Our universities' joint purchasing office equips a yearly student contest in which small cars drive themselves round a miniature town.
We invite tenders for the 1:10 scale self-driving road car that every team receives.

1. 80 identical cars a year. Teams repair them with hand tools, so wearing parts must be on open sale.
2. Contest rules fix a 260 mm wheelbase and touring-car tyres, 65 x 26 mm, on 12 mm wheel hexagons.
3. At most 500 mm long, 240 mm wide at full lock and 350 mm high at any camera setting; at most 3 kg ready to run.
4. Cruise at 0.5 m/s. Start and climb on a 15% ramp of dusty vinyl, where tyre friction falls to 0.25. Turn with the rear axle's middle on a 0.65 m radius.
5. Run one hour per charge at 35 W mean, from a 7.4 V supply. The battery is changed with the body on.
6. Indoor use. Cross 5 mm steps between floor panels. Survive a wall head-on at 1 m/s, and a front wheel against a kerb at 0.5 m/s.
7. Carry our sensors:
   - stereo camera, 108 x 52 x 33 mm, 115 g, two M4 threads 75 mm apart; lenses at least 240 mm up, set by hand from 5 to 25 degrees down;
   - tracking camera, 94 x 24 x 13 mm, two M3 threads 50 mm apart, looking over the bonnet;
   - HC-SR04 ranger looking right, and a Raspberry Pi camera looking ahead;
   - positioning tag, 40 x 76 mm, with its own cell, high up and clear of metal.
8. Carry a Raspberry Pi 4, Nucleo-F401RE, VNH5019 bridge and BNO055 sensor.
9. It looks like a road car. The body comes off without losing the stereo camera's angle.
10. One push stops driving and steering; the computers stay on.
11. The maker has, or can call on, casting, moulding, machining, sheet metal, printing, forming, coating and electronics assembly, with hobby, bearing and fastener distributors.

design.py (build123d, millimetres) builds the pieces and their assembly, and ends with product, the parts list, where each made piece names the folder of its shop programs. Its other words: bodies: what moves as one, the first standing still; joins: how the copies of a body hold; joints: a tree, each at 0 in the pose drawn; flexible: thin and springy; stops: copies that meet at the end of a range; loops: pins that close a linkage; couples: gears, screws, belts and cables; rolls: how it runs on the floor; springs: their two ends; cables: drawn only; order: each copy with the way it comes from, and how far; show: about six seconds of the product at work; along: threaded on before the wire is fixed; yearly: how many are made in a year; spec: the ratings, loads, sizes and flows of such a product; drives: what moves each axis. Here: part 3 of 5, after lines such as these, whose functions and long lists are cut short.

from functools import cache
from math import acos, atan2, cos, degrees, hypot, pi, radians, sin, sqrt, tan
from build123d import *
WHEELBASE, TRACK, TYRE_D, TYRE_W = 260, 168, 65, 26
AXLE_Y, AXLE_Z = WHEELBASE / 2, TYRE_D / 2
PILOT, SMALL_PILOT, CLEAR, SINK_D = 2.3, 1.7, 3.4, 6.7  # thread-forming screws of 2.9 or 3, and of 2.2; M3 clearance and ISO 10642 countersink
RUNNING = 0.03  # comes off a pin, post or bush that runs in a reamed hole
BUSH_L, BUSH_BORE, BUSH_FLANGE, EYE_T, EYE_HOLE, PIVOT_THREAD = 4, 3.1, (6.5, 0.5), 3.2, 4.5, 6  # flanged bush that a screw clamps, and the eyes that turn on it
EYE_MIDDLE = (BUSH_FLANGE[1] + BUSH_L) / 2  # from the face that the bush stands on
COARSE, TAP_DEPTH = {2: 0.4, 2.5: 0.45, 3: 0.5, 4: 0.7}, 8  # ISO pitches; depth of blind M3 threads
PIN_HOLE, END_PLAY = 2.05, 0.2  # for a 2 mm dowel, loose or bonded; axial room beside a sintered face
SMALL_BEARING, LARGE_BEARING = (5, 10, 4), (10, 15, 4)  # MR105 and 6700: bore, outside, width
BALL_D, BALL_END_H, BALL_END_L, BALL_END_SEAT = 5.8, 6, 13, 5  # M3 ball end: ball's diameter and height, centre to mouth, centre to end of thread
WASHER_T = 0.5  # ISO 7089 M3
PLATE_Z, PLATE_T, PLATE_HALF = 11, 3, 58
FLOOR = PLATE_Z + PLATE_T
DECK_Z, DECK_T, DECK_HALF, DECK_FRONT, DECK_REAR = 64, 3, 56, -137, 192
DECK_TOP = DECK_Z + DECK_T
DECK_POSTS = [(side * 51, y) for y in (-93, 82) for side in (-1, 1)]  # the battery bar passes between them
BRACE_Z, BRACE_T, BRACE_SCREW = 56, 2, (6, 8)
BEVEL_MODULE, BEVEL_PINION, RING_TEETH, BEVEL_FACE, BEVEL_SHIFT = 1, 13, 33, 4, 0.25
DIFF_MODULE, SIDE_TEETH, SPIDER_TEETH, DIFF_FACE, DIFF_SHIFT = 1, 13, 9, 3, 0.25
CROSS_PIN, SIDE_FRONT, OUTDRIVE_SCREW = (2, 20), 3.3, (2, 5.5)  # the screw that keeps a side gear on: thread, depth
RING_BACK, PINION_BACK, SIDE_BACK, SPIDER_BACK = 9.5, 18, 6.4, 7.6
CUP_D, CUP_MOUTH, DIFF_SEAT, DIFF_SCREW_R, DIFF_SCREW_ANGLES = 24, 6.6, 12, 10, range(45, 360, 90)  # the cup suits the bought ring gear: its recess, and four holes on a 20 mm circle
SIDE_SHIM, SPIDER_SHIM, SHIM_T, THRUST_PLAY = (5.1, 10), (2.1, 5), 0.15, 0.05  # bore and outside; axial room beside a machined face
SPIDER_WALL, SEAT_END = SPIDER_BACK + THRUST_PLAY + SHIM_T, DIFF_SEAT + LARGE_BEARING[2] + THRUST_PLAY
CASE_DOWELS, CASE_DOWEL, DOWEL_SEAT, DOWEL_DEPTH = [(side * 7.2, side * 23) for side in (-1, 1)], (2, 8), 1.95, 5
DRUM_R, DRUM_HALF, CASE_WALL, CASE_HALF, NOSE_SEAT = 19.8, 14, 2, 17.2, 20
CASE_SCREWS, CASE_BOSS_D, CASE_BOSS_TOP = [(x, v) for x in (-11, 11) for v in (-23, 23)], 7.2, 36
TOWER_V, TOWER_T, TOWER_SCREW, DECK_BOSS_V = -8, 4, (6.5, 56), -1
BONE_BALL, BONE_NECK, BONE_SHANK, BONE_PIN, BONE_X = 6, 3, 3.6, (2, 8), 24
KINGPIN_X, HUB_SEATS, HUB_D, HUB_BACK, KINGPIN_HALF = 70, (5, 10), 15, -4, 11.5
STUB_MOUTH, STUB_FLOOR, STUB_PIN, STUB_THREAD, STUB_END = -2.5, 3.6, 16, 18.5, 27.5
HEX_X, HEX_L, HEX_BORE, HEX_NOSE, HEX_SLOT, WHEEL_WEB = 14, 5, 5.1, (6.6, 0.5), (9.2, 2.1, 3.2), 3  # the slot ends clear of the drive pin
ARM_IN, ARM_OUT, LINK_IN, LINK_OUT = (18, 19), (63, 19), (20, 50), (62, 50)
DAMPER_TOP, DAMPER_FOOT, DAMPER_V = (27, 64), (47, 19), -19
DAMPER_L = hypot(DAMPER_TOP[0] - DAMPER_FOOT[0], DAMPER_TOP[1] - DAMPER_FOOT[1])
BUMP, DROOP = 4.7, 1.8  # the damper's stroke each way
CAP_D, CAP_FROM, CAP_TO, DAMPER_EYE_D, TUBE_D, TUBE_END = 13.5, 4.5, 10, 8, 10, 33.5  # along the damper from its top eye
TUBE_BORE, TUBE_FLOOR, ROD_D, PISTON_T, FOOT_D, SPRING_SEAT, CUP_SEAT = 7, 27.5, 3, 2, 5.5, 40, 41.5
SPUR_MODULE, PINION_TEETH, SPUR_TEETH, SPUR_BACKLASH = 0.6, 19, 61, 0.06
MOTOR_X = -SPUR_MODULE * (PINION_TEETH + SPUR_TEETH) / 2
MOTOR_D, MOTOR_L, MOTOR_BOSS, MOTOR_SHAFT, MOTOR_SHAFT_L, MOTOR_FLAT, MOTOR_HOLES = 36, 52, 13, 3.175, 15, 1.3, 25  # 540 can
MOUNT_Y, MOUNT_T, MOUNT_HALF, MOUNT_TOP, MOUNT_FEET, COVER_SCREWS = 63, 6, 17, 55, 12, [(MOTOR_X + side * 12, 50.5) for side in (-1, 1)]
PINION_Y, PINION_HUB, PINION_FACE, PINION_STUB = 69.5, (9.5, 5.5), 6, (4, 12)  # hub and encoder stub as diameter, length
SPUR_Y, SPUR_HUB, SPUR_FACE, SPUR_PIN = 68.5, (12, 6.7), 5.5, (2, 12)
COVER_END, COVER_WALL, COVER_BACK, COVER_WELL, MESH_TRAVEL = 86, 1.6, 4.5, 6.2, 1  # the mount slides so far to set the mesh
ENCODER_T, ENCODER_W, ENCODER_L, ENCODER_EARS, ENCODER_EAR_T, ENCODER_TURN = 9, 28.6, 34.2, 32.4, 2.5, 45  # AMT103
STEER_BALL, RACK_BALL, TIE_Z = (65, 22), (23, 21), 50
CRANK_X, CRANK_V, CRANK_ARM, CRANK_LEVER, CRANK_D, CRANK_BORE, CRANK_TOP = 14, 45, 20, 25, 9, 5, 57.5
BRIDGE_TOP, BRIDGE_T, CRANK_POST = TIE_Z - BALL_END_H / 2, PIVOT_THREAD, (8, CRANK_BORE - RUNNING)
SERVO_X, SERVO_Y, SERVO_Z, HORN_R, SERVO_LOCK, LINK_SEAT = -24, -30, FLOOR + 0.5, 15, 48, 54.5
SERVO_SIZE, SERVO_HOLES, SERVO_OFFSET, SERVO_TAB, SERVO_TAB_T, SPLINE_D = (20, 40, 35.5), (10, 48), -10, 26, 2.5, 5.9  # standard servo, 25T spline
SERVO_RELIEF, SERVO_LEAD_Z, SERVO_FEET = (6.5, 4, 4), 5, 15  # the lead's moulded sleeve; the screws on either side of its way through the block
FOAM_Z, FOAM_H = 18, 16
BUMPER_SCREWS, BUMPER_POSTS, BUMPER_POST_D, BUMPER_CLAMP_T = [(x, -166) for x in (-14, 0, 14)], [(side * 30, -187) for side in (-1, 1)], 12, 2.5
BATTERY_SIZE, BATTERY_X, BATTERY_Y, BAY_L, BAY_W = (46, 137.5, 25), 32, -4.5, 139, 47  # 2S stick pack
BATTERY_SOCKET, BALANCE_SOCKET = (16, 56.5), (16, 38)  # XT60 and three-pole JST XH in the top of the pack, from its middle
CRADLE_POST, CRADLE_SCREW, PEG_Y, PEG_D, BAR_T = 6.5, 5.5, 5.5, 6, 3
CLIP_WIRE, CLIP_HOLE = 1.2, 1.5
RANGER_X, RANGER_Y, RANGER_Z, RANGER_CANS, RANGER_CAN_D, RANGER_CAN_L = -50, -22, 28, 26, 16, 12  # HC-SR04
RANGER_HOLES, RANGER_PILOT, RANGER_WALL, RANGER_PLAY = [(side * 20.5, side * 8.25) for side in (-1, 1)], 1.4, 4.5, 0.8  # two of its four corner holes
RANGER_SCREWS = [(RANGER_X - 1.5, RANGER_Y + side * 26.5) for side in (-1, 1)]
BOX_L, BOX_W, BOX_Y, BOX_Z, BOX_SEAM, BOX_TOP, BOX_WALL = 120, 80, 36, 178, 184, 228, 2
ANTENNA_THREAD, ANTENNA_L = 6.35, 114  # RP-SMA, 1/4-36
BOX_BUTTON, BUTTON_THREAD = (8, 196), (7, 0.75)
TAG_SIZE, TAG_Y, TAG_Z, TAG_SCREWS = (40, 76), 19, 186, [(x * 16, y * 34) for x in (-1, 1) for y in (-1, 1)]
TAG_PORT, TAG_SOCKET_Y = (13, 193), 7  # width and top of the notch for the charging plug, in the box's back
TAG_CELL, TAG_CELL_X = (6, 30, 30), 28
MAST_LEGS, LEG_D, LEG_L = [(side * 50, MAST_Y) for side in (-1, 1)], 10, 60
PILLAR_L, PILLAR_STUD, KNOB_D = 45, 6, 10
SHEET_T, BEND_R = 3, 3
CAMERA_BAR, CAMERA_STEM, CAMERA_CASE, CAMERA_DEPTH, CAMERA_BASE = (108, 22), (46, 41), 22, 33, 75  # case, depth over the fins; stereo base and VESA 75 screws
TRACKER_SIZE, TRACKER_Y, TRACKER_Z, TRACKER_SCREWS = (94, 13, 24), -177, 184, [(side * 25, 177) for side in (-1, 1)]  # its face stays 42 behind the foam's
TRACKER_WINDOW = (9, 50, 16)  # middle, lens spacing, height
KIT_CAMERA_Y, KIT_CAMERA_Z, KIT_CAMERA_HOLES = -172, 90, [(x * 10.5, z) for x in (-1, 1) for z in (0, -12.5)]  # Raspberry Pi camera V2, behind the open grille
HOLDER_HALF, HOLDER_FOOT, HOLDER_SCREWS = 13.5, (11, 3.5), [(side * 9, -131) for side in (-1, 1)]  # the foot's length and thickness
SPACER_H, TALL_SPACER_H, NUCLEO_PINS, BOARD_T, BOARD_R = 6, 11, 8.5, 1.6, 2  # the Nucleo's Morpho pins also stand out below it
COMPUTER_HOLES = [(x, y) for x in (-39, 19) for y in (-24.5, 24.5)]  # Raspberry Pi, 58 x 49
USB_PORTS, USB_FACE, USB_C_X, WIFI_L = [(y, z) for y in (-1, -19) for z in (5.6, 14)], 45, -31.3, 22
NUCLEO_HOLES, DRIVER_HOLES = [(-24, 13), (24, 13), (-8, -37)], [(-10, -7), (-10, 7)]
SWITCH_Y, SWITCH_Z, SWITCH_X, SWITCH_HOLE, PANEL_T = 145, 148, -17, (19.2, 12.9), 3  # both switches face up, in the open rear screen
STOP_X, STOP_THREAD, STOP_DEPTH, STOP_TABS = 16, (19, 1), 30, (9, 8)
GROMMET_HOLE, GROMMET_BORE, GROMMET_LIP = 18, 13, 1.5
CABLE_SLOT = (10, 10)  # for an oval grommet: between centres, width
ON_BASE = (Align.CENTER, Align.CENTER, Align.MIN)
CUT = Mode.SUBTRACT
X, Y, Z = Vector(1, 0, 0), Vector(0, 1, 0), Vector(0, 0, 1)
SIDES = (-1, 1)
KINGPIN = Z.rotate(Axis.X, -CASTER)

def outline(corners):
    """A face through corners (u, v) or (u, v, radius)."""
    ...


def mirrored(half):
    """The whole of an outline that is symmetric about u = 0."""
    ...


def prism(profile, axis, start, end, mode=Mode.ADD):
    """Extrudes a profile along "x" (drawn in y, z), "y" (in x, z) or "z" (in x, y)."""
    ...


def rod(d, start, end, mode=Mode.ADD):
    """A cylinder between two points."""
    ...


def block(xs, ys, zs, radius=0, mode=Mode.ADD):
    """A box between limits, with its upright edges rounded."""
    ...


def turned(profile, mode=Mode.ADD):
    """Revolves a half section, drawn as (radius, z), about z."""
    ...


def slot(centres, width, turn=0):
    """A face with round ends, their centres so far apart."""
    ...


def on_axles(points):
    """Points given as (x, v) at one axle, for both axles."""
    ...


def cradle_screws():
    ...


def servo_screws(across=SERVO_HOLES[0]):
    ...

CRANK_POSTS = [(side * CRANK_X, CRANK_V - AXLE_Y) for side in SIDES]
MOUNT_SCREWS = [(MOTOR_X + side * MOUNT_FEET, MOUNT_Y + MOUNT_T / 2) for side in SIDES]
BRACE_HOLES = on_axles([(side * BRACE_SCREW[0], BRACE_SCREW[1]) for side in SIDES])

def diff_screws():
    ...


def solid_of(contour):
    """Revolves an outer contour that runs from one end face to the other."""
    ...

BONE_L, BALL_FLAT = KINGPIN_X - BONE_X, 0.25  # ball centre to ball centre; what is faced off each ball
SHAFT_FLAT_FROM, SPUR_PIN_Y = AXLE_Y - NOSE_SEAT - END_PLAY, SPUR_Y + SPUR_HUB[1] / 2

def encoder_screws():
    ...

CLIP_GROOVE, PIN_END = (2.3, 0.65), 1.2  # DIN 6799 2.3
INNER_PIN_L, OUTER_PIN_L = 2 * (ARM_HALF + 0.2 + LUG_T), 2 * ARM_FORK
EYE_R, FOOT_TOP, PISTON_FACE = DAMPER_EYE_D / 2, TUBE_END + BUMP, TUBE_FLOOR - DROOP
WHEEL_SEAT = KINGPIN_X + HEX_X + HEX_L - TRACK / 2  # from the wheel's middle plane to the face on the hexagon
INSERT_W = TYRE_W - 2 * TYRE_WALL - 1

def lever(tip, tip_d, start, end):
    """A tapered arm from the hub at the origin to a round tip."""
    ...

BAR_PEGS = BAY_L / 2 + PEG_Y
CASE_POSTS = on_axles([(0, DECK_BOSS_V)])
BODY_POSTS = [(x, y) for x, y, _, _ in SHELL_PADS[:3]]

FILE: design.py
def make_kit_camera_holder():
    """An arm that reaches from the deck's front edge, through the notch of the shock tower, to the grille."""
    wall, heel, top, head = KIT_CAMERA_Y + 3, DECK_FRONT + HOLDER_FOOT[0], DECK_TOP + HOLDER_FOOT[1], KIT_CAMERA_Z + 3.5
    edge, chin = DECK_FRONT - 0.5, KIT_CAMERA_Z + KIT_CAMERA_HOLES[1][1] - 4
    with BuildPart() as holder:
        prism([(wall, chin, 2), (edge - 8, DECK_Z, 4), (edge, DECK_Z), (edge, DECK_TOP), (heel, DECK_TOP), (heel, top, 1), (edge - 8, top, 6), (wall + 4, chin + 6, 3), (wall + 3, head, 1), (wall, head)],
              "x", -HOLDER_HALF, HOLDER_HALF)
        for x, z in KIT_CAMERA_HOLES:
            rod(4.8, (x, KIT_CAMERA_Y, KIT_CAMERA_Z + z), (x, wall, KIT_CAMERA_Z + z))
            rod(SMALL_PILOT, (x, KIT_CAMERA_Y, KIT_CAMERA_Z + z), (x, edge, KIT_CAMERA_Z + z), CUT)
        for x, y in HOLDER_SCREWS:
            rod(CLEAR, (x, y, DECK_TOP), (x, y, top), CUT)
        prism(Pos(0, heel) * slot(2 * (heel - CASE_POSTS[0][1]), 7, 90), "z", DECK_TOP, top, CUT)  # round the deck's own screw
    return holder.part


# ---------------------------------------------------------------- Bought parts

SCREW_HEADS = {  # head diameter and height for each standard and size
    ("ISO7380", 3): (5.7, 1.65), ("ISO7380", 4): (7.6, 2.2), ("ISO4762", 3): (5.5, 3), ("ISO7045", 2): (4, 1.6), ("ISO7045", 2.5): (5, 2.1),
    ("TAPPING", 3): (5.7, 2.5), ("TAPPING", 2.9): (5.5, 2.4), ("TAPPING", 2.2): (4.2, 1.8), ("TAPPING", 1.8): (3.4, 1.5)}


def hex_socket(across, top, depth):
    with BuildSketch(mode=Mode.PRIVATE) as socket_:
        RegularPolygon(across / 2, 6, major_radius=False)
    prism(socket_.sketch, "z", top - depth, top, CUT)


def make_screw(standard, d, length):
    r = d / 2
    with BuildPart() as screw:
        if standard in ("ISO10642", "SUNK"):
            head, height = 1.12 * d, 0
            turned([(0, -length), (0.8 * r, -length), (r, 0.3 - length), (r, r - head), (head, 0), (0, 0)])
        else:
            head, height = SCREW_HEADS[standard, d]
            tip = [(0.2 * r, -length), (r, 0.8 * d - length)] if standard == "TAPPING" else [(0.76 * r, -length), (r, 0.12 * d - length)]
            turned([(0, -length), *tip, (r, 0), (head / 2, 0), (head / 2, height, 0.3 if standard == "ISO4762" else 0.8 * min(height, 0.4 * head)), (0, height)])
        if standard in ("TAPPING", "ISO7045"):
            for arms in ((r, 0.25 * r), (0.25 * r, r)):
                block((-arms[0], arms[0]), (-arms[1], arms[1]), (0.45 * height, height), mode=CUT)
        else:
            hex_socket(0.66 * d, height, 0.35 * d)
    return screw.part


def make_pillar():
    """A hexagon spacer with a stud at its foot."""
    with BuildPart() as pillar:
        with BuildSketch():
            RegularPolygon(5.5 / 2, 6, major_radius=False)
        extrude(amount=PILLAR_L)
        rod(3, (0, 0, 0), (0, 0, -PILLAR_STUD))
        rod(3, (0, 0, PILLAR_L - TAP_DEPTH), (0, 0, PILLAR_L), CUT)
    return pillar.part


def make_set_screw(length):
    with BuildPart() as screw:
        solid_of([(1.15, -length), (1.5, 0.35 - length), (1.5, 0)])
        hex_socket(1.5, 0, 1.2)
    return screw.part


def make_nut(d, across, height, collar=0):
    with BuildPart() as nut:
        with BuildSketch():
            RegularPolygon(across / 2, 6, major_radius=False)
        extrude(amount=height)
        if collar:
            solid_of([(0.47 * across, height), (0.47 * across, height + collar, 0.6)])
        rod(d, (0, 0, 0), (0, 0, height + collar), CUT)
    return nut.part


def make_wheel_nut():
    """An M4 lock nut with a flange, which spreads its load over the wheel's web."""
    with BuildPart() as nut:
        solid_of([(4.5, 0), (4.5, 0.6), (3.4, 1.2)])
        add(make_nut(4, 7, 3.2, 1.8))
        rod(4, (0, 0, 0), (0, 0, 2), CUT)
    return nut.part


def make_ring(bore, outside, height):
    with BuildPart() as ring:
        Cylinder(outside / 2, height, align=ON_BASE)
        Cylinder(bore / 2, height, align=ON_BASE, mode=CUT)
    return ring.part


def make_bearing_inner(bore, outside, width):
    return make_ring(bore, bore + 0.28 * (outside - bore), width)


def make_bearing_outer(bore, outside, width):
    """The outer ring with its two shields."""
    shield, ring = (bore + 0.28 * (outside - bore)) / 2 + 0.06, outside / 2 - 0.15 * (outside - bore)
    with BuildPart() as outer:
        turned([(shield, 0.25), (ring, 0.25), (ring, 0), (outside / 2, 0), (outside / 2, width), (ring, width), (ring, width - 0.25), (shield, width - 0.25)])
    return outer.part


def make_dowel(d, length):
    with BuildPart() as pin:
        solid_of([(d / 2 - 0.2, 0), (d / 2, 0.2), (d / 2, length - 0.2), (d / 2 - 0.2, length)])
    return pin.part


def make_spring_pin(d, length):
    """ISO 8752: 0.3 larger when free, drawn nearly as it sits in its hole."""
    with BuildPart() as pin:
        solid_of([(d / 2 - 0.15, 0), (d / 2 + 0.02, 0.4), (d / 2 + 0.02, length - 0.4), (d / 2 - 0.15, length)])
        rod(0.6 * d, (0, 0, 0), (0, 0, length), CUT)
        block((-0.1, 0.1), (0, d), (0, length), mode=CUT)
    return pin.part


def make_o_ring(bore, cord):
    with BuildPart() as ring:
        Torus((bore + cord) / 2, cord / 2)
    return ring.part


def make_e_clip():
    with BuildPart() as clip:
        with BuildSketch():
            Circle(3)
            Circle(CLIP_GROOVE[0] / 2, mode=CUT)
            add(outline([(0, -0.97), (1, -0.97), (3.2, -1.6), (3.2, 1.6), (1, 0.97), (0, 0.97)]), mode=CUT)
        extrude(amount=0.6)
    return clip.part


def make_body_clip():
    """An R-clip: the straight leg lies along y, the waved leg goes round the post."""
    reach = PEG_D / 2 + CLIP_WIRE / 2
    with BuildPart() as clip:
        with BuildLine() as wire:
            FilletPolyline((0, 6), (0, -11.5), (5, -11.5), (5, -7), (2.2, -4.6), (reach, -1.6), (reach, 1.6), (2.2, 4), (4, 6.5), radius=1.3)
        with BuildSketch(Plane((0, 6, 0), z_dir=-Y)):
            Circle(CLIP_WIRE / 2)
        sweep(path=wire.wire())
    return clip.part


def make_standoff(d, across, length):
    """A hexagon spacer, tapped at both ends."""
    with BuildPart() as standoff:
        with BuildSketch():
            RegularPolygon(across / 2, 6, major_radius=False)
        extrude(amount=length)
        for start, end in ((0, min(TAP_DEPTH, length)), (length, max(length - TAP_DEPTH, 0))):
            rod(d, (0, 0, start), (0, 0, end), CUT)
    return standoff.part


def make_ball_end():
    with BuildPart() as housing:
        Cylinder(4.2, 3)
        rod(5, (3.6, 0, 0), (BALL_END_L, 0, 0))
        Sphere((BALL_D + RUNNING) / 2, mode=CUT)
        rod(3, (BALL_END_SEAT, 0, 0), (BALL_END_L, 0, 0), CUT)
    return housing.part


def make_ball():
    with BuildPart() as ball:
        Sphere(BALL_D / 2)
        Cylinder(2.05, BALL_END_H)
        Cylinder(1.5, BALL_END_H, mode=CUT)
    return ball.part


def make_threaded_rod(length):
    with BuildPart() as stud:
        solid_of([(1.15, -length), (1.5, 0.36 - length), (1.5, 0)])
    return stud.part


MOTOR_TAGS = [(side * 12, 0, -MOTOR_L - 4) for side in SIDES]


def make_motor_can():
    """The 540 can, its face on z = 0 and its shaft toward +z."""
    r = MOTOR_D / 2
    with BuildPart() as can:
        solid_of([(5, -MOTOR_L - 3), (5, -MOTOR_L), (r, -MOTOR_L, 1), (r, 0, 1.5), (MOTOR_BOSS / 2, 0), (MOTOR_BOSS / 2, 4, 0.5)])
        for x, y, z in MOTOR_TAGS:
            block((x - 0.4, x + 0.4), (-2, 2), (z - 1, -MOTOR_L))
        rod(24, (0, 0, 6 - MOTOR_L), (0, 0, -7), CUT)
        rod(MOTOR_SHAFT + 0.06, (0, 0, -MOTOR_L - 3), (0, 0, 4), CUT)
        for side in SIDES:
            rod(3, (0, side * MOTOR_HOLES / 2, -5), (0, side * MOTOR_HOLES / 2, 0), CUT)
            block((side * (r - 2), side * r), (-2, 2), (-46, -38), mode=CUT)  # cooling slots
    return can.part


def make_motor_rotor():
    with BuildPart() as rotor:
        shaft = MOTOR_SHAFT / 2
        solid_of([(shaft, -MOTOR_L - 3), (shaft, 6.1 - MOTOR_L), (4, 6.1 - MOTOR_L), (4, -38), (11.5, -38), (11.5, -10), (3, -10), (3, -7.1), (shaft, -7.1), (shaft, MOTOR_SHAFT_L)])
        block((-2, 2), (-2, -MOTOR_FLAT), (6, MOTOR_SHAFT_L), mode=CUT)
    return rotor.part


def make_encoder_body():
    half = ENCODER_W / 2
    with BuildPart() as encoder:
        prism([(-half, -half, half - 0.1), (half, -half, half - 0.1), (half, ENCODER_L - half, 2), (-half, ENCODER_L - half, 2)], "z", 0, ENCODER_T)
        prism(slot(ENCODER_EARS, 5.4), "z", 0, ENCODER_EAR_T)
        block((-6.5, 6.5), (14.5, 18.5), (ENCODER_T, ENCODER_T + 4))  # five-pin socket
        rod(9.1, (0, 0, 0), (0, 0, ENCODER_T), CUT)
        rod(12.1, (0, 0, 2), (0, 0, 6), CUT)
        for side in SIDES:
            rod(2.4, (side * ENCODER_EARS / 2, 0, 0), (side * ENCODER_EARS / 2, 0, ENCODER_T), CUT)
            rod(4.6, (side * ENCODER_EARS / 2, 0, ENCODER_EAR_T), (side * ENCODER_EARS / 2, 0, ENCODER_T), CUT)
    return encoder.part


def make_encoder_sleeve():
    with BuildPart() as sleeve:
        solid_of([(4.5, 0.5), (4.5, 2.1), (6, 2.1), (6, 5.9), (4.5, 5.9), (4.5, ENCODER_T - 0.5)])
        rod(PINION_STUB[0] - 0.04, (0, 0, 0), (0, 0, ENCODER_T), CUT)
        block((-0.3, 0.3), (0, 7), (0, ENCODER_T), mode=CUT)  # slit, so that it pushes onto the shaft by hand
    return sleeve.part


def make_servo_case():
    """A standard servo, with its output's axis on z."""
    width, length, height = SERVO_SIZE
    ends = (SERVO_OFFSET - length / 2, SERVO_OFFSET + length / 2)
    with BuildPart() as servo:
        block((-width / 2, width / 2), ends, (0, height - 3), 1.5)
        block((-9, 9), (ends[0] - 7.5, ends[1] + 7.5), (SERVO_TAB, SERVO_TAB + SERVO_TAB_T), 1.5)
        rod(16, (0, 0, height - 3), (0, 0, height))
        block((-5, 5), (-20, 0), (height - 3, height - 1.5), 4)
        with Locations((0, ends[1], SERVO_LEAD_Z)):
            Box(*SERVO_RELIEF, align=(Align.CENTER, Align.MIN, Align.CENTER))
        rod(SPLINE_D + 0.06, (0, 0, height - 8), (0, 0, height), CUT)
        rod(10.1, (0, 0, height - 8), (0, 0, height - 5), CUT)
        for x, y in servo_screws():
            rod(3.2, (x - SERVO_X, y - SERVO_Y, SERVO_TAB), (x - SERVO_X, y - SERVO_Y, height), CUT)
    return servo.part


SPLINE_TOP = SERVO_SIZE[2] + 4.5


def make_servo_output():
    height = SERVO_SIZE[2]
    with BuildPart() as output:
        solid_of([(5, height - 7.95), (5, height - 5.05), (SPLINE_D / 2, height - 5.05), (SPLINE_D / 2, SPLINE_TOP)])
        rod(3, (0, 0, SPLINE_TOP - 6), (0, 0, SPLINE_TOP), CUT)
    return output.part


HORN_TOP = LINK_SEAT - SERVO_Z


def make_servo_saver():
    foot = SERVO_SIZE[2] + 0.5
    with BuildPart() as saver:
        solid_of([(7, foot), (7, SPLINE_TOP + 3.5, 1)])
        lever((-HORN_R, 0), 6.4, foot, HORN_TOP)
        rod(SPLINE_D, (0, 0, foot), (0, 0, SPLINE_TOP), CUT)
        rod(3.2, (0, 0, foot), (0, 0, SPLINE_TOP + 4), CUT)
        rod(3, (-HORN_R, 0, foot), (-HORN_R, 0, HORN_TOP), CUT)
    return saver.part


PACK_SOCKET = Location((*BATTERY_SOCKET, BATTERY_SIZE[2]), 90)


def make_battery():
    width, length, height = BATTERY_SIZE
    with BuildPart() as pack:
        Box(width, length, height, align=ON_BASE)
        fillet(pack.edges(), 2)
        plug_nose("XT60", PACK_SOCKET, CUT)
        with Locations((*BALANCE_SOCKET, height - 6)):
            Box(4.5, 8.5, 6, align=ON_BASE, mode=CUT)
            with GridLocations(0, 2.5, 1, 3):
                Box(0.6, 0.6, 5, align=ON_BASE)
    return pack.part


def make_ranger():
    """HC-SR04: the board's front on z = 0, the two cans toward +z."""
    with BuildPart() as ranger:
        block((-22.5, 22.5), (-10, 10), (-1.6, 0))
        block((-5, 5), (7, 10), (-4.5, -1.6))  # four-pin header
        with GridLocations(*(2 * size for size in RANGER_HOLES[1]), 2, 2):
            Cylinder(1, 4, mode=CUT)
        for side in SIDES:
            x = side * RANGER_CANS / 2
            rod(RANGER_CAN_D, (x, 0, 0), (x, 0, RANGER_CAN_L))
            rod(RANGER_CAN_D - 3, (x, 0, RANGER_CAN_L - 2), (x, 0, RANGER_CAN_L), CUT)
    return ranger.part


def module(size, holes, hole, parts, thickness=BOARD_T):
    """A bought board with its sockets and chips, each as x limits, y limits and height."""
    block((-size[0] / 2, size[0] / 2), (-size[1] / 2, size[1] / 2), (0, thickness), 2)
    for xs, ys, height in parts:
        block(xs, ys, (thickness, thickness + height))
    for x, y in holes:
        rod(hole, (x, y, 0), (x, y, thickness), CUT)


PLUGS = {  # nose and grip, each as width, thickness, length
    "A": ((12, 4.5, 9), (15, 7.6, 18)), "C": ((8.3, 2.4, 6), (12, 6, 17)), "mini": ((6.8, 3, 6), (10, 7, 14)), "micro": ((12, 1.8, 5), (15, 7.5, 21)), "barrel": ((5.5, 5.5, 9), (9, 9, 19)),
    "XT60": ((13.5, 6, 7), (15.6, 8, 14))}


def plug_nose(kind, place, mode=Mode.ADD):
    width, thickness, length = PLUGS[kind][0]
    with Locations(place):
        if kind == "barrel":
            Cylinder(width / 2, length, align=(Align.CENTER, Align.CENTER, Align.MAX), mode=mode)
        else:
            Box(width, thickness, length, align=(Align.CENTER, Align.CENTER, Align.MAX), mode=mode)


def make_plug(kind):
    """A moulded plug: its nose toward -z, its cable toward +z."""
    width, thickness, length = PLUGS[kind][1]
    with BuildPart() as plug:
        block((-width / 2, width / 2), (-thickness / 2, thickness / 2), (0, length - 5), min(thickness / 2 - 0.3, width / 3))
        with Locations((0, 0, length - 5)):
            Cone(thickness / 2 - 0.2, 2.4, 5, align=ON_BASE)
        plug_nose(kind, Location())
    return plug.part


def make_battery_plug():
    width, thickness, length = PLUGS["XT60"][1]
    with BuildPart() as plug:
        block((-width / 2, width / 2), (-thickness / 2, thickness / 2), (0, length), 2.5)
        plug_nose("XT60", Location())
    return plug.part


def make_grommet():
    bore, groove, lip = GROMMET_BORE / 2, GROMMET_HOLE / 2, GROMMET_LIP
    with BuildPart() as grommet:
        turned([(bore, -2 * lip, 0.8), (groove - 0.5, -2 * lip), (groove + 0.7, -1), (groove + 0.7, 0), (groove, 0), (groove, SHEET_T), (groove + lip, SHEET_T), (groove + lip, SHEET_T + lip, 1),
                (bore, SHEET_T + lip, 1)])
    return grommet.part

def make_oval_grommet():
    centres, width = CABLE_SLOT
    with BuildPart() as grommet:
        for across, start, end in ((width + 1.4, -GROMMET_LIP, 0), (width, 0, DECK_T), (width + 2 * GROMMET_LIP, DECK_T, DECK_T + GROMMET_LIP)):
            prism(slot(centres, across, 90), "z", start, end)
        prism(slot(centres, width - 2 * GROMMET_LIP, 90), "z", -GROMMET_LIP, DECK_T + GROMMET_LIP, CUT)
    return grommet.part


USB_SOCKETS = [Location(Plane((USB_FACE, y, z), x_dir=Y, z_dir=X)) for y, z in USB_PORTS]
USB_C_SOCKET = Location(Plane((USB_C_X, -29, BOARD_T + 1.8), x_dir=X, z_dir=-Y))
MINI_SOCKET = Location(Plane((0, 42, BOARD_T + 2.2), x_dir=X, z_dir=Y))
CAMERA_SOCKETS = {kind: Location(Plane((x, CAMERA_CASE / 2, -CAMERA_STEM[1]), x_dir=X, z_dir=-Z)) for kind, x in (("C", 3), ("barrel", -12))}
TRACKER_SOCKET = Location(Plane((-TRACKER_SIZE[0] / 2, -TRACKER_SIZE[1] / 2, 0), x_dir=Z, z_dir=-X))


def make_computer():
    with BuildPart() as computer:
        module((85, 56), COMPUTER_HOLES, 2.7, [
            *[((27.5, USB_FACE), (y - 7.3, y + 7.3), 16) for y, _ in USB_PORTS[::2]], ((23.5, USB_FACE), (9.8, 25.8), 13.5),  # USB and Ethernet
            ((-35.5, 15.5), (22, 27), 8.5), ((-20.5, -5.5), (-3, 12), 2.4), ((-2, 8), (-3, 12), 1),  # header, processor, memory
            ((USB_C_X - 4.8, USB_C_X + 4.8), (-29, -21.5), 3.6), *[((x - 3.5, x + 3.5), (-29, -21.5), 3) for x in (-16.5, -3)], ((2.5, 5.5), (-27, -6), 5.5)])  # supply, HDMI, camera
        for socket in USB_SOCKETS:
            plug_nose("A", socket, CUT)
        plug_nose("C", USB_C_SOCKET, CUT)
        block((33, USB_FACE), (12, 23.6), (3.5, 12), mode=CUT)
    return computer.part


def make_nucleo():
    with BuildPart() as nucleo:
        module((70, 82.5), NUCLEO_HOLES, 3.2, [
            *[((side * 29, side * 34), (-38, 10), 8.5) for side in SIDES], *[((side * 23, side * 25.5), (-37, 8), 8.5) for side in SIDES],  # Morpho and Arduino headers
            ((-5, 5), (-20, -10), 1.5), ((-3.5, 3.5), (22, 29), 1.5), ((-4.2, 4.2), (33, 42), 4.4), *[((x - 3, x + 3), (2, 8), 4) for x in (-8, 8)]])
        for side in SIDES:
            block((side * 29, side * 34), (-38, 10), (-NUCLEO_PINS, 0))
        plug_nose("mini", MINI_SOCKET, CUT)
    return nucleo.part


def make_motor_driver():
    with BuildPart() as driver:
        module((28, 38), DRIVER_HOLES, 2.7, [*[((-5, 5), (end * 11.5, end * 19), 10) for end in SIDES], ((-6, 8), (-8.5, 8.5), 2.3), ((10.5, 13), (-11.5, 11.5), 8.5)])
    return driver.part


def make_imu_module():
    """The BNO055 board on its pin strip, which stands on z = 0."""
    with BuildPart() as imu:
        block((-10.2, 10.2), (-1.3, 1.3), (0, 2.5))
        block((-10.2, 10.2), (-11, 1.5), (2.5, 4.1))
        block((-2.6, 2.6), (-7, -3.2), (4.1, 5.2))
    return imu.part


def make_wifi_stick():
    with BuildPart() as stick:
        block((-7.5, 7.5), (-3.8, 3.8), (0, 16), 1.5)
        rod(6.3, (0, 0, 16), (0, 0, WIFI_L))
        plug_nose("A", Location())
    return stick.part


def make_spacer(height):
    with BuildPart() as spacer:
        with BuildSketch():
            RegularPolygon(2.25, 6, major_radius=False)
        extrude(amount=height)
        rod(2.5, (0, 0, 0), (0, 0, -6))
        rod(2.5, (0, 0, height - 4.5), (0, 0, height), CUT)
    return spacer.part


def make_rocker_switch():
    """A snap-in switch; the barbs at its ends catch behind the panel."""
    half = SWITCH_HOLE[0] / 2
    with BuildPart() as switch:
        block((1.8 - half, half - 1.8), (-6.35, 6.35), (-11, 0))
        block((-10.5, 10.5), (-7.5, 7.5), (0, 2), 1)
        prism([(-8.3, 2), (8.3, 2), (8.3, 5), (-8.3, 3)], "y", -5, 5)
        for side in SIDES:
            arm = [(half - 0.1, -0.5), (half - 0.1, -PANEL_T - 0.05), (half + 0.4, -PANEL_T - 0.05), (half - 0.1, -7), (half - 0.1, -11), (half - 1.8, -11), (half - 1.8, -10), (half - 0.9, -10), (half - 0.9, -0.5)]
            prism([(side * x, z) for x, z in arm], "y", -4, 4)
            block((side * 3.1, side * 3.9), (-2.4, 2.4), (-17, -11))
    return switch.part


def make_stop_button():
    """A latching mushroom button with two contacts that open and, on the middle tabs, one that closes; its collar bears on z = 0."""
    thread = STOP_THREAD[0] / 2
    with BuildPart() as button:
        solid_of([(thread - 1, 7 - STOP_DEPTH), (thread - 1, -12), (thread, -12), (thread, 0), (11, 0), (11, 2, 0.5), (7, 2), (7, 9), (14.5, 9, 1), (14.5, 18, 5)])
        with Locations((0, 0, -STOP_DEPTH)):
            with GridLocations(STOP_TABS[0] / 2, STOP_TABS[1], 3, 2):
                Box(0.8, 4.8, 7, align=ON_BASE)
    return button.part


def make_push_switch():
    """Its shoulder bears on the inside of the box's wall."""
    with BuildPart() as switch:
        solid_of([(4.75, -14), (4.75, -BOX_WALL), (BUTTON_THREAD[0] / 2, -BOX_WALL), (BUTTON_THREAD[0] / 2, 3), (2, 3), (2, 6, 0.8)])
        for side in SIDES:
            block((side * 1.2, side * 3), (-0.3, 0.3), (-19, -14))
    return switch.part


def make_tag():
    row, end = [TAG_SOCKET_Y - TAG_Y + side * 2 for side in SIDES], TAG_SIZE[1] / 2
    with BuildPart() as tag:
        module(TAG_SIZE, TAG_SCREWS, 2.4, [((-9.5, 9.5), (0, 26), 2.6), ((-3, 3), row, 6), ((6, 16), row, 6), ((-4.8, 4.8), (end - 7, end + 0.5), 3.6)])  # radio; sockets for button, cell and charger
        plug_nose("C", Location(Plane((0, end + 0.5, BOARD_T + 1.8), x_dir=X, z_dir=Y)), CUT)
    return tag.part


def make_tag_cell():
    with BuildPart() as cell:
        Box(*TAG_CELL, align=ON_BASE)
        fillet(cell.edges(), 1)
    return cell.part


def make_stereo_camera():
    """Its front is on y = 0, with the middle lens at the origin."""
    (width, height), (stem, drop) = CAMERA_BAR, CAMERA_STEM
    with BuildPart() as camera:
        prism(mirrored([(stem / 2, -drop, 4), (stem / 2, -height / 2, 4), (width / 2, -height / 2, height / 2 - 0.5), (width / 2, height / 2, height / 2 - 0.5)]), "y", 0, CAMERA_CASE)
        fillet(camera.faces().sort_by(Axis.Y)[0].edges(), 1.5)
        for x in range(-30, 31, 5):  # cooling fins
            block((x - 0.8, x + 0.8), (CAMERA_CASE, CAMERA_DEPTH), (2 - (height / 2 if abs(x) > stem / 2 else drop), height / 2 - 2))
        for side in SIDES:
            rod(9, (side * CAMERA_BASE / 2, CAMERA_CASE, 0), (side * CAMERA_BASE / 2, CAMERA_DEPTH, 0))
        prism(slot(width - height, height - 6), "y", 0, 0.6, CUT)
        for x in (-CAMERA_BASE / 2, 0, CAMERA_BASE / 2):
            rod(9, (x, 0, 0), (x, 1.6, 0), CUT)
            rod(4.5, (x, 0, 0), (x, 2.6, 0), CUT)
        for side in SIDES:
            rod(4, (side * CAMERA_BASE / 2, CAMERA_DEPTH - 6, 0), (side * CAMERA_BASE / 2, CAMERA_DEPTH, 0), CUT)
        for kind, socket in CAMERA_SOCKETS.items():
            plug_nose(kind, socket, CUT)
    return camera.part


def tracker_window():
    middle, base, height = TRACKER_WINDOW
    return Pos(middle, 0) * slot(base, height)


def make_tracking_camera():
    """Its back is on y = 0."""
    width, depth, height = TRACKER_SIZE
    with BuildPart() as camera:
        prism(mirrored([(width / 2, -height / 2, 2), (width / 2, height / 2, 2)]), "y", -depth, 0)
        fillet(camera.faces().sort_by(Axis.Y)[0].edges(), 1.2)
        prism(tracker_window(), "y", -depth, 2 - depth, CUT)
        for x, z in TRACKER_SCREWS:
            rod(3, (x, -5.5, z - TRACKER_Z), (x, 0, z - TRACKER_Z), CUT)
        plug_nose("micro", TRACKER_SOCKET, CUT)
    return camera.part


def make_tracking_optics():
    middle, base, _ = TRACKER_WINDOW
    front = -TRACKER_SIZE[1]
    with BuildPart() as optics:
        prism(tracker_window(), "y", front + 0.3, front + 2)
        for side in SIDES:
            rod(10, (middle + side * base / 2, front, 0), (middle + side * base / 2, front + 1.3, 0), CUT)
            rod(6, (middle + side * base / 2, front + 0.3, 0), (middle + side * base / 2, front + 2, 0))
    return optics.part


def make_kit_camera():
    """The board's back on z = 0, the lens toward +z."""
    with BuildPart() as camera:
        block((-12.5, 12.5), (-14.6, 9.4), (0, 1), 2)
        block((-4.25, 4.25), (-4.25, 4.25), (1, 4))
        rod(7, (0, 0, 4), (0, 0, 6))
        block((-10, 10), (4.5, 9.4), (-2.5, 0))  # flat-cable socket
        for x, y in KIT_CAMERA_HOLES:
            rod(2.3, (x, y, 0), (x, y, 1), CUT)
    return camera.part


def make_antenna_jack():
    """A bulkhead jack; its flange bears on z = 0 from below."""
    with BuildPart() as jack:
        solid_of([(1.8, -9), (1.8, -2), (4.5, -2), (4.5, 0), (ANTENNA_THREAD / 2, 0), (ANTENNA_THREAD / 2, 10)])
    return jack.part


def make_antenna():
    with BuildPart() as antenna:
        solid_of([(5, 0), (5.5, 1), (5.5, 14), (4.8, 14.5), (4.8, 16), (5.5, 16.5), (5.5, 30), (4, 62), (2.2, ANTENNA_L, 1.5)])
        rod(ANTENNA_THREAD, (0, 0, 0), (0, 0, 7.5), CUT)
    return antenna.part


# ---------------------------------------------------------------- Layout, in the order of assembly

PLACES, BODIES, JOINS, ORDER = {}, {"chassis": []}, [], []
JOINTS, LOOPS, COUPLES, STOPS, SPRINGS = [], [], [], [], []


def at(origin, z_dir=Z, x_dir=None):
    return Location(Plane(origin, x_dir=x_dir, z_dir=z_dir))


def put(piece, place, body="chassis"):
    """Places one more copy of a piece on a body, and gives its name."""
    PLACES.setdefault(piece, []).append(place)
    name = f"{piece}-{len(PLACES[piece])}"
    BODIES.setdefault(body, []).append(name)
    return name


def fit(copies, way=None, travel=0, steps=ORDER, **more):
    """One step of the assembly: the copies come from that way."""
    steps.append({"put": [copies] if isinstance(copies, str) else copies, **({"from": way, "travel": travel} if way else {}), **more})


def group(name, before=None):
    """A group that is built aside, ahead of the group that takes it; gives its list of steps."""
    entry = {"group": name, "steps": []}
    ORDER.insert(next((k for k, step in enumerate(ORDER) if before and step.get("group") == before), len(ORDER)), entry)
    return entry["steps"]


def screws(piece, points, way, body="chassis", steps=ORDER, travel=None):
    """Screws with their heads at the points, driven from that way."""
    copies = [put(piece, at(point, way), body) for point in points]
    fit(copies, way, travel or SCREWS[piece][2] + 2, steps)
    return copies


def pivoted(name, steps, pivots, way, travel, outer=ORDER):
    """Pushes a bush into each eye of a group, brings the group in from that way, and screws the bushes down; a pivot is its seat, the seat's normal and its body."""
    for seat, normal, body in pivots:
        fit(put("Pivot bush", at(seat, normal), body), -normal, BUSH_L + 1, steps)
    fit(f"@{name}", way, travel, outer)
    for seat, normal, body in pivots:
        screws("Pivot screw", [seat + normal * BUSH_L], normal, body, outer)


def bearing(size, place, inner_body, outer_body):
    return [put(f"{size} bearing inner", place, inner_body), put(f"{size} bearing outer", place, outer_body)]


def joint(name, kind, on, point, axis, **more):
    JOINTS.append({"name": name, "type": kind, "on": on, "moves": name, "at": point, "axis": axis, **more})


def couple(follower, driver, ratio, between):
    COUPLES.append({"follows": follower, "drive": driver, "ratio": ratio, "between": between})


SCREWS = {  # standard, diameter, length; those that go into metal have a dry locking patch
    "Ranger screw": ("TAPPING", 1.8, 6), "Tapping screw 7": ("TAPPING", 2.2, 7), "Tapping screw small": ("TAPPING", 2.2, 9.5), "Tapping screw 9": ("TAPPING", 2.9, 9.5), "Tapping screw 13": ("TAPPING", 2.9, 13),
    "Sunk tapping screw": ("SUNK", 3, 10), "Sunk screw": ("ISO10642", 3, 10), "Button screw 6": ("ISO7380", 3, 6), "Button screw 8": ("ISO7380", 3, 8), "Button screw 10": ("ISO7380", 3, 10),
    "Button screw 12": ("ISO7380", 3, 12), "Button screw 16": ("ISO7380", 3, 16),
    "Tapping screw 25": ("TAPPING", 2.9, 25), "Board screw": ("ISO7045", 2.5, 5), "Gear screw": ("ISO7045", 2, 5), "Camera screw": ("ISO7380", 4, 8),
    "Cap screw 8": ("ISO4762", 3, 8), "Cap screw 20": ("ISO4762", 3, 20), "Pivot screw": ("TAPPING", 3, BUSH_L + PIVOT_THREAD),
}
AXLES = {"front": -1, "rear": 1}


def on_axle(end, x, v, z):
    """A point given from an axle; the rear axle is the front one turned half round."""
    return Vector(-end * x, end * (AXLE_Y - v), z)


def from_below(piece, points):
    return screws(piece, [(x, y, PLATE_Z) for x, y in points], -Z)


def wishbone_angle(stroke):
    """How far the wishbone rises for a stroke of the damper."""
    reach, rise = DAMPER_FOOT[0] - ARM_IN[0], Vector(DAMPER_TOP) - Vector(ARM_IN)
    between = acos((reach**2 + rise.length**2 - (DAMPER_L - stroke) ** 2) / (2 * reach * rise.length))
    return round(degrees(atan2(rise.Y, rise.X) - between), 2)


def lay_differential(axle, end):
    """Builds one differential; the ring gear lies toward the axle's own -x."""
    steps, body, centre, across, inward = group(f"{axle} differential", before="drive line"), f"{axle} differential", on_axle(end, 0, 0, AXLE_Z), X * -end, Y * -end
    joint(body, "hinge", "chassis", centre, X)
    gears, outdrives = {}, {}

    def output(side, carrier, steps):
        way, name = across * side, f"{axle} {'left' if side * -end > 0 else 'right'} outdrive"
        joint(name, "hinge", body, centre, X)
        place = at(centre, way, inward * side)
        fit(carrier, steps=steps)
        outdrives[name] = put("Outdrive", place, name)
        fit(outdrives[name], way, 18, steps)
        fit(put("Outdrive seal", place * Pos(0, 0, CUP_MOUTH + 1), body), -way, 16, steps)
        fit(put("Side shim", place * Pos(0, 0, CUP_MOUTH - SHIM_T), body), -way, 16, steps)
        gears[name] = put("Side gear", place, name)
        fit(gears[name], -way, 14, steps)
        fit(put("Small washer", place * Pos(0, 0, SIDE_FRONT - 0.3), name), -way, 14, steps)
        screws("Gear screw", [centre + way * (SIDE_FRONT - 0.3)], -way, name, steps, travel=16)
        return name

    ring, cup = put("Ring gear", at(centre, -across, inward), body), put("Diff cup", at(centre, across, inward), body)
    second, first = output(-1, ring, group(f"{axle} ring gear", before=body)), output(1, cup, steps)
    spiders, shims = [], []
    for side in SIDES:
        name = f"{axle} spider {'a' if side < 0 else 'b'}"
        joint(name, "hinge", body, centre, inward * side)
        spiders.append(put("Spider", at(centre, inward * side, across * side), name))
        shims.append(put("Spider shim", at(centre + inward * side * (SPIDER_WALL - SHIM_T), inward * side), body))
        couple(name, first, end * SIDE_TEETH / SPIDER_TEETH, [spiders[-1], gears[first]])
    couple(second, name, -end * SPIDER_TEETH / SIDE_TEETH, [gears[second], spiders[-1]])
    fit(shims, -across, 14, steps)  # grease keeps them on the pocket's ends
    fit(spiders, -across, 14, steps)
    pin = put("Cross pin", at(centre - inward * CROSS_PIN[1] / 2, inward), body)
    fit(pin, inward, CUP_D, steps)
    JOINS.append([pin, cup, "press"])
    fit(f"@{axle} ring gear", -across, 14, steps)
    screws("Tapping screw small", [(at(centre, -across, inward) * Pos(x, y, RING_BACK)).position for x, y in diff_screws()], -across, body, steps)
    for way in (across, -across):
        fit(bearing("Large", at(centre + way * DIFF_SEAT, way), body, "chassis"), way, 18, steps)
    return ring


def lay_damper(name, axle, top, foot, tower_side, arm):
    """Puts the spring on one damper, and the damper between tower and wishbone."""
    steps, down = group(name), (foot - top).normalized()
    place, tube_body, rod_body = at(top, down, Y.cross(down)), name, f"{name} rod"
    cap, tube = put("Damper cap", place, tube_body), put("Damper tube", place, tube_body)
    rod_, eye = put("Damper rod", place, rod_body), put("Damper foot", place, rod_body)
    fit([cap, tube, rod_, eye], steps=steps)
    spring = put(f"{axle.capitalize()} spring", place * Pos(0, 0, CAP_TO), tube_body)
    fit(spring, down, 46, steps)
    fit(put("Spring cup", place, rod_body), steps=steps, path=[down * (FOOT_TOP - CUP_SEAT - 0.3), -Y.cross(down) * CAP_D])
    joint(tube_body, "hinge", "chassis", top, Y)
    joint(rod_body, "slide", tube_body, top, -down, range=[-DROOP, BUMP])
    STOPS.extend([{"joint": rod_body, "at": -DROOP, "between": [rod_, tube]}, {"joint": rod_body, "at": BUMP, "between": [eye, tube]}])
    SPRINGS.append({"copy": spring, "from": [tube_body, top + down * CAP_TO], "to": [rod_body, top + down * SPRING_SEAT]})
    pivoted(name, steps, [(centre - tower_side * EYE_MIDDLE, tower_side, body) for centre, body in ((top, "chassis"), (foot, arm))], tower_side, 20)


TYRES = {}


def lay_corner(axle, end, hand):
    """One corner: hand is +1 on the car's left."""
    corner = f"{axle} {'left' if hand > 0 else 'right'}"
    out, inward = X * hand, Y * -end
    arm, hub, link, wheel, barrel, bone = (f"{corner} {part}" for part in ("wishbone", "hub", "link", "wheel", "barrel", "half shaft"))
    carrier = f"{corner} knuckle" if axle == "front" else hub

    def point(xz, v=0.0):
        return Vector(hand * xz[0], end * (AXLE_Y - v), xz[1])

    def hinge_pin_in(piece, pivot, grip, body):
        fit(put(piece, at(point(pivot), inward), body), -inward, grip + 4)
        fit([put("E-clip", at(point(pivot, side * (grip / 2 + END_PLAY + 0.025)), inward * side, -Z), body) for side in SIDES], Z, 5)

    centre = point((KINGPIN_X, AXLE_Z))
    upright, spindle = at(centre, Z, out), at(centre, out, Y)
    fit(put("Wishbone", at(point(ARM_IN), out.cross(inward), out), arm), out, 12)
    hinge_pin_in("Inner hinge pin", ARM_IN, INNER_PIN_L, "chassis")

    steps = group(hub)
    fit(put(f"{'Left' if hand > 0 else 'Right'} knuckle", Location(centre), carrier) if axle == "front" else put("Rear upright", upright, hub), steps=steps)
    fit(bearing("Small", spindle * Pos(0, 0, HUB_SEATS[0]), wheel, carrier), -out, 24, steps)
    fit(put("Bearing spacer", spindle * Pos(0, 0, HUB_SEATS[0] + SMALL_BEARING[2]), wheel), out, 7, steps)
    fit(bearing("Small", spindle * Pos(0, 0, HUB_SEATS[1]), wheel, carrier), out, 6, steps)
    if axle == "front":
        block_steps = group(f"{corner} caster block", before=hub)
        fit(put("Caster block" if hand > 0 else "Right caster block", Location(centre), hub), steps=block_steps)
        pivoted(f"{corner} caster block", block_steps, [(centre + way * KINGPIN_HALF, way, carrier) for way in (KINGPIN, -KINGPIN)], -out, 16, steps)
        joint(carrier, "hinge", hub, centre, KINGPIN)

    shaft_steps, middle = group(bone, before=hub), centre - out * BONE_L / 2
    shaft, stub = put("Half shaft", at(middle, out, Y), bone), put("Stub axle", spindle, wheel)
    slide_pin, joint_pin = put("Half shaft pin", at(middle - out * BONE_L / 2 - Y * BONE_PIN[1] / 2, Y), bone), put("Drive pin", at(centre - Y * 5, Y), wheel)
    fit(shaft, steps=shaft_steps)
    fit(slide_pin, Y, 10, shaft_steps)
    fit(put("Joint barrel", at(centre, Z, Y), barrel), Z, 8, shaft_steps)
    fit(stub, out, 8, shaft_steps)
    fit(joint_pin, Y, 12, shaft_steps)
    JOINS.extend([[slide_pin, shaft, "glue"], [joint_pin, stub, "glue"]])  # retaining compound
    fit(f"@{bone}", -out, 46, steps)
    fit(put("Drive pin", at(centre + out * STUB_PIN - Y * 5, Y), wheel), Y, 12, steps)
    fit(put("Wheel hex", spindle * Pos(0, 0, HEX_X), wheel), out, 16, steps)
    fit(f"@{hub}", out, 50)
    hinge_pin_in("Outer hinge pin", ARM_OUT, OUTER_PIN_L, hub)

    link_v, steps = TOWER_V + EYE_MIDDLE, group(link)
    fit(put("Upper link", at(point(LINK_IN, link_v), Z, out), link), steps=steps)
    pivoted(link, steps, [(point(LINK_IN, TOWER_V), inward, "chassis"), (point(LINK_OUT, link_v + EYE_MIDDLE), -inward, hub)], Z, 30)
    lay_damper(f"{corner} damper", axle, point(DAMPER_TOP, DAMPER_V), point(DAMPER_FOOT, DAMPER_V), -inward, arm)

    joint(arm, "hinge", "chassis", point(ARM_IN), Y * -hand, range=[wishbone_angle(-DROOP), wishbone_angle(BUMP)], lifted=True)  # full droop only off the floor
    joint(hub, "hinge", arm, point(ARM_OUT), Y)
    joint(link, "hinge", "chassis", point(LINK_IN, link_v), Y)
    joint(wheel, "hinge", carrier, centre, X)
    joint(barrel, "hinge", wheel, centre, Y)
    joint(bone, "hinge", barrel, centre, Z)
    LOOPS.append({"between": [link, hub], "at": point(LINK_OUT, link_v), "axis": Y})
    LOOPS.append({"between": [f"{corner} damper rod", arm], "at": point(DAMPER_FOOT, DAMPER_V), "axis": Y})
    for side in SIDES:
        LOOPS.append({"between": [f"{corner} outdrive", bone], "type": "slot", "at": point((BONE_X, AXLE_Z), side * BONE_PIN[0] / 4), "axis": Y, "along": X})


def lay_wheel(axle, end, hand):
    body = f"{axle} {'left' if hand > 0 else 'right'} wheel"
    steps, out = group(body), X * hand
    place = at((hand * TRACK / 2, end * AXLE_Y, AXLE_Z), out, Y)
    TYRES[body], rim = put("Tyre", place, body), put("Wheel", place, body)
    fit(TYRES[body], steps=steps)
    fit(put("Tyre insert", place * Pos(0, 0, -INSERT_W / 2), body), out, 26, steps)
    fit(rim, out, 28, steps)
    JOINS.append([TYRES[body], rim, "glue"])
    fit(f"@{body}", out, 30)
    fit(put("Wheel nut", place * Pos(0, 0, WHEEL_SEAT + WHEEL_WEB), body), out, 10)


def lay_rod(name, start, end, bodies, piece):
    """A threaded rod with a ball end at each end, between two bodies."""
    steps, along = group(name), (end - start).normalized()
    fit(put(piece, at((start + end) / 2 + along * RODS[piece] / 2, along), name), steps=steps)
    for centre, way, body in ((start, along, bodies[0]), (end, -along, bodies[1])):
        fit(put("Jam nut", at(centre + way * BALL_END_L, way), name), -way, 10, steps)
        fit([put("Ball end", at(centre, Z, way), name), put("Ball", Location(centre), body)], -way, 10, steps)
    fit(f"@{name}", Z, 25)
    joint(name, "ball", bodies[0], start, along)
    LOOPS.append({"between": [name, bodies[1]], "type": "ball", "at": end})


RODS = {"Tie rod": 30, "Servo rod": 44}

# Plate, lower cases and motor
fit(put("Chassis plate", Pos(0, 0, PLATE_Z)))
for end in SIDES:
    case = put("Lower case", at(on_axle(end, 0, 0, 0), Z, X * -end))
    dowels = [put("Case dowel", Pos(on_axle(end, x, v, AXLE_Z - DOWEL_DEPTH))) for x, v in CASE_DOWELS]
    fit(case, Z, 20)
    fit(dowels, Z, 8)
    JOINS.extend([dowel, case, "press"] for dowel in dowels)
from_below("Sunk tapping screw", on_axles(CASE_SCREWS))

motor_place = at((MOTOR_X, MOUNT_Y, AXLE_Z), Y, X)
steps = group("motor")
fit(put("Motor mount", at((MOTOR_X, MOUNT_Y + MOUNT_T, AXLE_Z), -Y, X)), steps=steps)
MOTOR = [put("Motor can", motor_place), put("Motor rotor", motor_place, "motor")]
fit(MOTOR, -Y, 20, steps)
screws("Button screw 10", [(MOTOR_X, MOUNT_Y + MOUNT_T, AXLE_Z + side * MOTOR_HOLES / 2) for side in SIDES], Y, steps=steps)
fit("@motor", Z, 20)
from_below("Button screw 10", MOUNT_SCREWS)

# Centre shaft and differentials
steps = group("drive line")
shaft_place = at((0, 0, AXLE_Z), Y, X)
shaft, spur = put("Centre shaft", shaft_place, "drive"), put("Spur", shaft_place * Pos(0, 0, SPUR_Y), "drive")
spur_pin = put("Spur pin", at((-SPUR_PIN[1] / 2, SPUR_PIN_Y, AXLE_Z), X), "drive")
fit(shaft, steps=steps)
fit(spur, Y, 55, steps)
fit(spur_pin, X, 14, steps)
JOINS.append([spur_pin, shaft, "press"])
joint("drive", "hinge", "chassis", (0, 0, AXLE_Z), Y)
joint("motor", "hinge", "chassis", (MOTOR_X, MOUNT_Y, AXLE_Z), Y)
for axle, end in AXLES.items():
    place = at(on_axle(end, 0, 0, AXLE_Z), Y * -end, X * -end)
    fit(bearing("Small", place * Pos(0, 0, NOSE_SEAT), "drive", "chassis"), Y * end, 14, steps)
    bevel = put("Bevel pinion", place, "drive")
    fit(bevel, Y * end, 10, steps)
    couple(f"{axle} differential", "drive", BEVEL_PINION / RING_TEETH, [lay_differential(axle, end), bevel])
    fit(f"@{axle} differential", Y * end, 12, steps)
fit("@drive line", Z, 45)

# Pinion, cover and encoder
pinion = put("Pinion", at((MOTOR_X, PINION_Y, AXLE_Z), Y, X), "motor")
fit(pinion, path=[Y * 12, Z * 40])
fit(put("Set screw", at((MOTOR_X, PINION_Y + PINION_HUB[1] / 2, AXLE_Z + MOTOR_FLAT + 3)), "motor"), Z, 25)
couple("motor", "drive", -SPUR_TEETH / PINION_TEETH, [pinion, spur])
fit(put("Gear cover", Location()), Z, 45)
screws("Button screw 8", [(x, MOUNT_Y + MOUNT_T + 3, z) for x, z in COVER_SCREWS], Y, travel=22)
encoder_place = at((MOTOR_X, COVER_END, AXLE_Z), Y, Vector(-cos(radians(ENCODER_TURN)), 0, -sin(radians(ENCODER_TURN))))
encoder = [put("Encoder body", encoder_place), put("Encoder sleeve", encoder_place, "motor")]
fit(encoder, path=[Y * 7.5, X * -45])
JOINS.append([encoder[1], pinion, "press"])
screws("Tapping screw 7", [(x, COVER_END + ENCODER_EAR_T, z) for x, z in encoder_screws()], Y, travel=14)

# Upper cases and towers
for end in SIDES:
    place = at(on_axle(end, 0, 0, 0), Z, X * -end)
    fit(put("Upper case", place), Z, 25)
    screws("Tapping screw 13", [on_axle(end, x, v, CASE_BOSS_TOP) for x, v in CASE_SCREWS], Z)
    fit(put("Shock tower", place), Y * end, 20)
    screws("Tapping screw 13", [on_axle(end, side * TOWER_SCREW[0], TOWER_V - TOWER_T, TOWER_SCREW[1]) for side in SIDES], Y * end)

# Corners
for axle, end in AXLES.items():
    for hand in SIDES:
        lay_corner(axle, end, hand)

# Steering
fit([put("Crank post", Pos(x, y, FLOOR)) for x, y in CRANK_POSTS], Z, 20)
from_below("Sunk screw", CRANK_POSTS)
fit(put("Bridge", Pos(0, -AXLE_Y, 0), "bridge"), Z, 35)
for (x, y), piece, body in zip(CRANK_POSTS, ("Bellcrank", "Idler crank"), ("bellcrank", "idler crank")):
    steps = group(body)
    fit(put(piece, Pos(x, y, 0), body), steps=steps)
    pivoted(body, steps, [(Vector(x, y - CRANK_ARM, BRIDGE_TOP), Z, "bridge")], Z, 15)
    fit(put("Washer", Pos(x, y, CRANK_TOP + END_PLAY)), Z, 5)
    screws("Button screw 6", [(x, y, CRANK_TOP + END_PLAY + WASHER_T)], Z)
    joint(body, "hinge", "chassis", (x, y, BRIDGE_TOP), Z)
joint("bridge", "hinge", "bellcrank", (-CRANK_X, CRANK_V - CRANK_ARM - AXLE_Y, BRIDGE_TOP), Z)
LOOPS.append({"between": ["bridge", "idler crank"], "at": (CRANK_X, CRANK_V - CRANK_ARM - AXLE_Y, BRIDGE_TOP), "axis": Z})
for hand, name in zip(SIDES, ("right", "left")):
    ends, bodies = [on_axle(-1, hand * x, v, TIE_Z) for x, v in (RACK_BALL, STEER_BALL)], ("bridge", f"front {name} knuckle")
    lay_rod(f"{name} tie rod", *ends, bodies, "Tie rod")
    for point, body in zip(ends, bodies):
        screws("Tapping screw 13", [point + Z * BALL_END_H / 2], Z, body)

steps, servo_place = group("servo"), Pos(SERVO_X, SERVO_Y, SERVO_Z)
SERVO = [put("Servo case", servo_place), put("Servo output", servo_place, "steering")]
fit(SERVO, steps=steps)
for end, (_, y) in zip(SIDES, servo_screws()[::2]):
    fit(put("Servo block", Pos(SERVO_X, y, FLOOR)), Y * end, 10, steps)
screws("Tapping screw 9", [(x, y, SERVO_Z + SERVO_TAB + SERVO_TAB_T) for x, y in servo_screws()], Z, steps=steps)
fit("@servo", Z, 35)
from_below("Sunk tapping screw", servo_screws(SERVO_FEET))
saver = put("Servo saver", servo_place, "steering")
fit(saver, Z, 8)
JOINS.append([saver, SERVO[1], "press"])
screws("Button screw 8", [(SERVO_X, SERVO_Y, SERVO_Z + SPLINE_TOP + 3.5)], Z, "steering")
joint("steering", "hinge", "chassis", (SERVO_X, SERVO_Y, LINK_SEAT), Z, range=[-SERVO_LOCK, SERVO_LOCK])
horn_ball, lever_ball = (Vector(x, y, LINK_SEAT + BALL_END_H / 2) for x, y in ((SERVO_X - HORN_R, SERVO_Y), (-CRANK_X - CRANK_LEVER, CRANK_V - AXLE_Y)))
lay_rod("servo link", horn_ball, lever_ball, ("steering", "bellcrank"), "Servo rod")
screws("Button screw 10", [horn_ball + Z * BALL_END_H / 2], Z, "steering")
screws("Tapping screw 13", [lever_ball + Z * BALL_END_H / 2], Z, "bellcrank")
fit(put("Brace", Pos(0, 0, BRACE_Z)), Z, 20)
screws("Tapping screw 9", [(x, y, BRACE_Z + BRACE_T) for x, y in BRACE_HOLES], Z)

# Bumper, ranger, battery and wheels
fit(put("Bumper plate", Location()), -Y, 20)
from_below("Sunk tapping screw", BUMPER_SCREWS)
fit(put("Bumper foam", Pos(0, 0, FOAM_Z)), Z, 25)
fit(put("Bumper clamp", Pos(0, BUMPER_POSTS[0][1], FOAM_Z + FOAM_H)), Z, 10)
screws("Tapping screw 9", [(x, y, FOAM_Z + FOAM_H + BUMPER_CLAMP_T) for x, y in BUMPER_POSTS], Z)
steps = group("ranger")
holder, ranger = put("Ranger holder", Pos(0, RANGER_Y, 0)), put("Ranger", at((RANGER_X, RANGER_Y, RANGER_Z), -X, -Y))
fit(holder, steps=steps)
fit(ranger, X, 25, steps)
screws("Ranger screw", [(RANGER_X + BOARD_T, RANGER_Y + y, RANGER_Z + z) for y, z in RANGER_HOLES], X, steps=steps)
fit("@ranger", -X, 30)
from_below("Sunk tapping screw", RANGER_SCREWS)
fit([put("Battery cradle", at((BATTERY_X, BATTERY_Y + end * BAY_L / 2, FLOOR), Z, X * end)) for end in SIDES], Z, 15)
from_below("Sunk tapping screw", cradle_screws())
pack_place = Pos(BATTERY_X, BATTERY_Y, FLOOR)
pack = put("Battery", pack_place)
fit(pack, Z, 40)
fit(put("Battery bar", Pos(BATTERY_X, BATTERY_Y, FLOOR + BATTERY_SIZE[2])), Z, 10)


def clip(x, y, z, end, peg):
    """A body clip through a peg, lying on the face at z, its loop toward that end of the car."""
    copy = put("Body clip", at((x, y, z + CLIP_WIRE / 2 + 0.05), Z, X * -end))
    fit(copy, Y * end, 12)
    JOINS.append([copy, peg, "clamp"])


for number, end in enumerate(SIDES, 1):
    clip(BATTERY_X, BATTERY_Y + end * BAR_PEGS, FLOOR + BATTERY_SIZE[2] + BAR_T, -end, f"Battery cradle-{number}")
for axle, end in AXLES.items():
    for hand in SIDES:
        lay_wheel(axle, end, hand)

# Deck and boards
fit([put("Deck standoff", Pos(x, y, FLOOR)) for x, y in DECK_POSTS], Z, 45)
from_below("Sunk screw", DECK_POSTS)
steps = group("kit camera")
fit(put("Kit camera holder", Location()), steps=steps)
fit(put("Kit camera", at((0, KIT_CAMERA_Y, KIT_CAMERA_Z), -Y, X)), -Y, 8, steps)
screws("Tapping screw 7", [(x, KIT_CAMERA_Y - 1, KIT_CAMERA_Z + z) for x, z in KIT_CAMERA_HOLES], -Y, steps=steps)
steps = group("switches")
stand, switch = put("Switch stand", Location()), put("Main switch", Pos(SWITCH_X, SWITCH_Y, SWITCH_Z))
fit(stand, steps=steps)
fit(switch, Z, 20, steps)
JOINS.append([switch, stand, "snap"])
fit(put("Stop button", Pos(STOP_X, SWITCH_Y, SWITCH_Z)), Z, STOP_DEPTH + 2, steps)
fit(put("Stop nut", at((STOP_X, SWITCH_Y, SWITCH_Z - PANEL_T), -Z, X)), -Z, STOP_DEPTH + 6, steps)
steps = group("deck")
fit(put("Deck", Pos(0, 0, DECK_Z)), steps=steps)
fit([put("Mast leg", Pos(x, y, DECK_TOP)) for x, y in MAST_LEGS], Z, 5, steps)
screws("Button screw 10", [(x, y, DECK_Z) for x, y in MAST_LEGS], -Z, steps=steps)
fit([put("Front post" if y < 0 else "Rear post", Pos(x, y, DECK_TOP)) for x, y in BODY_POSTS], Z, 5, steps)
screws("Button screw 10", [(x, y, DECK_Z) for x, y in BODY_POSTS], -Z, steps=steps)
fit("@kit camera", Z, 5, steps)
screws("Button screw 10", [(x, y, DECK_TOP + HOLDER_FOOT[1]) for x, y in HOLDER_SCREWS], Z, steps=steps)
fit([put("Nut", at((x, y, DECK_Z), -Z)) for x, y in HOLDER_SCREWS], -Z, 6, steps)
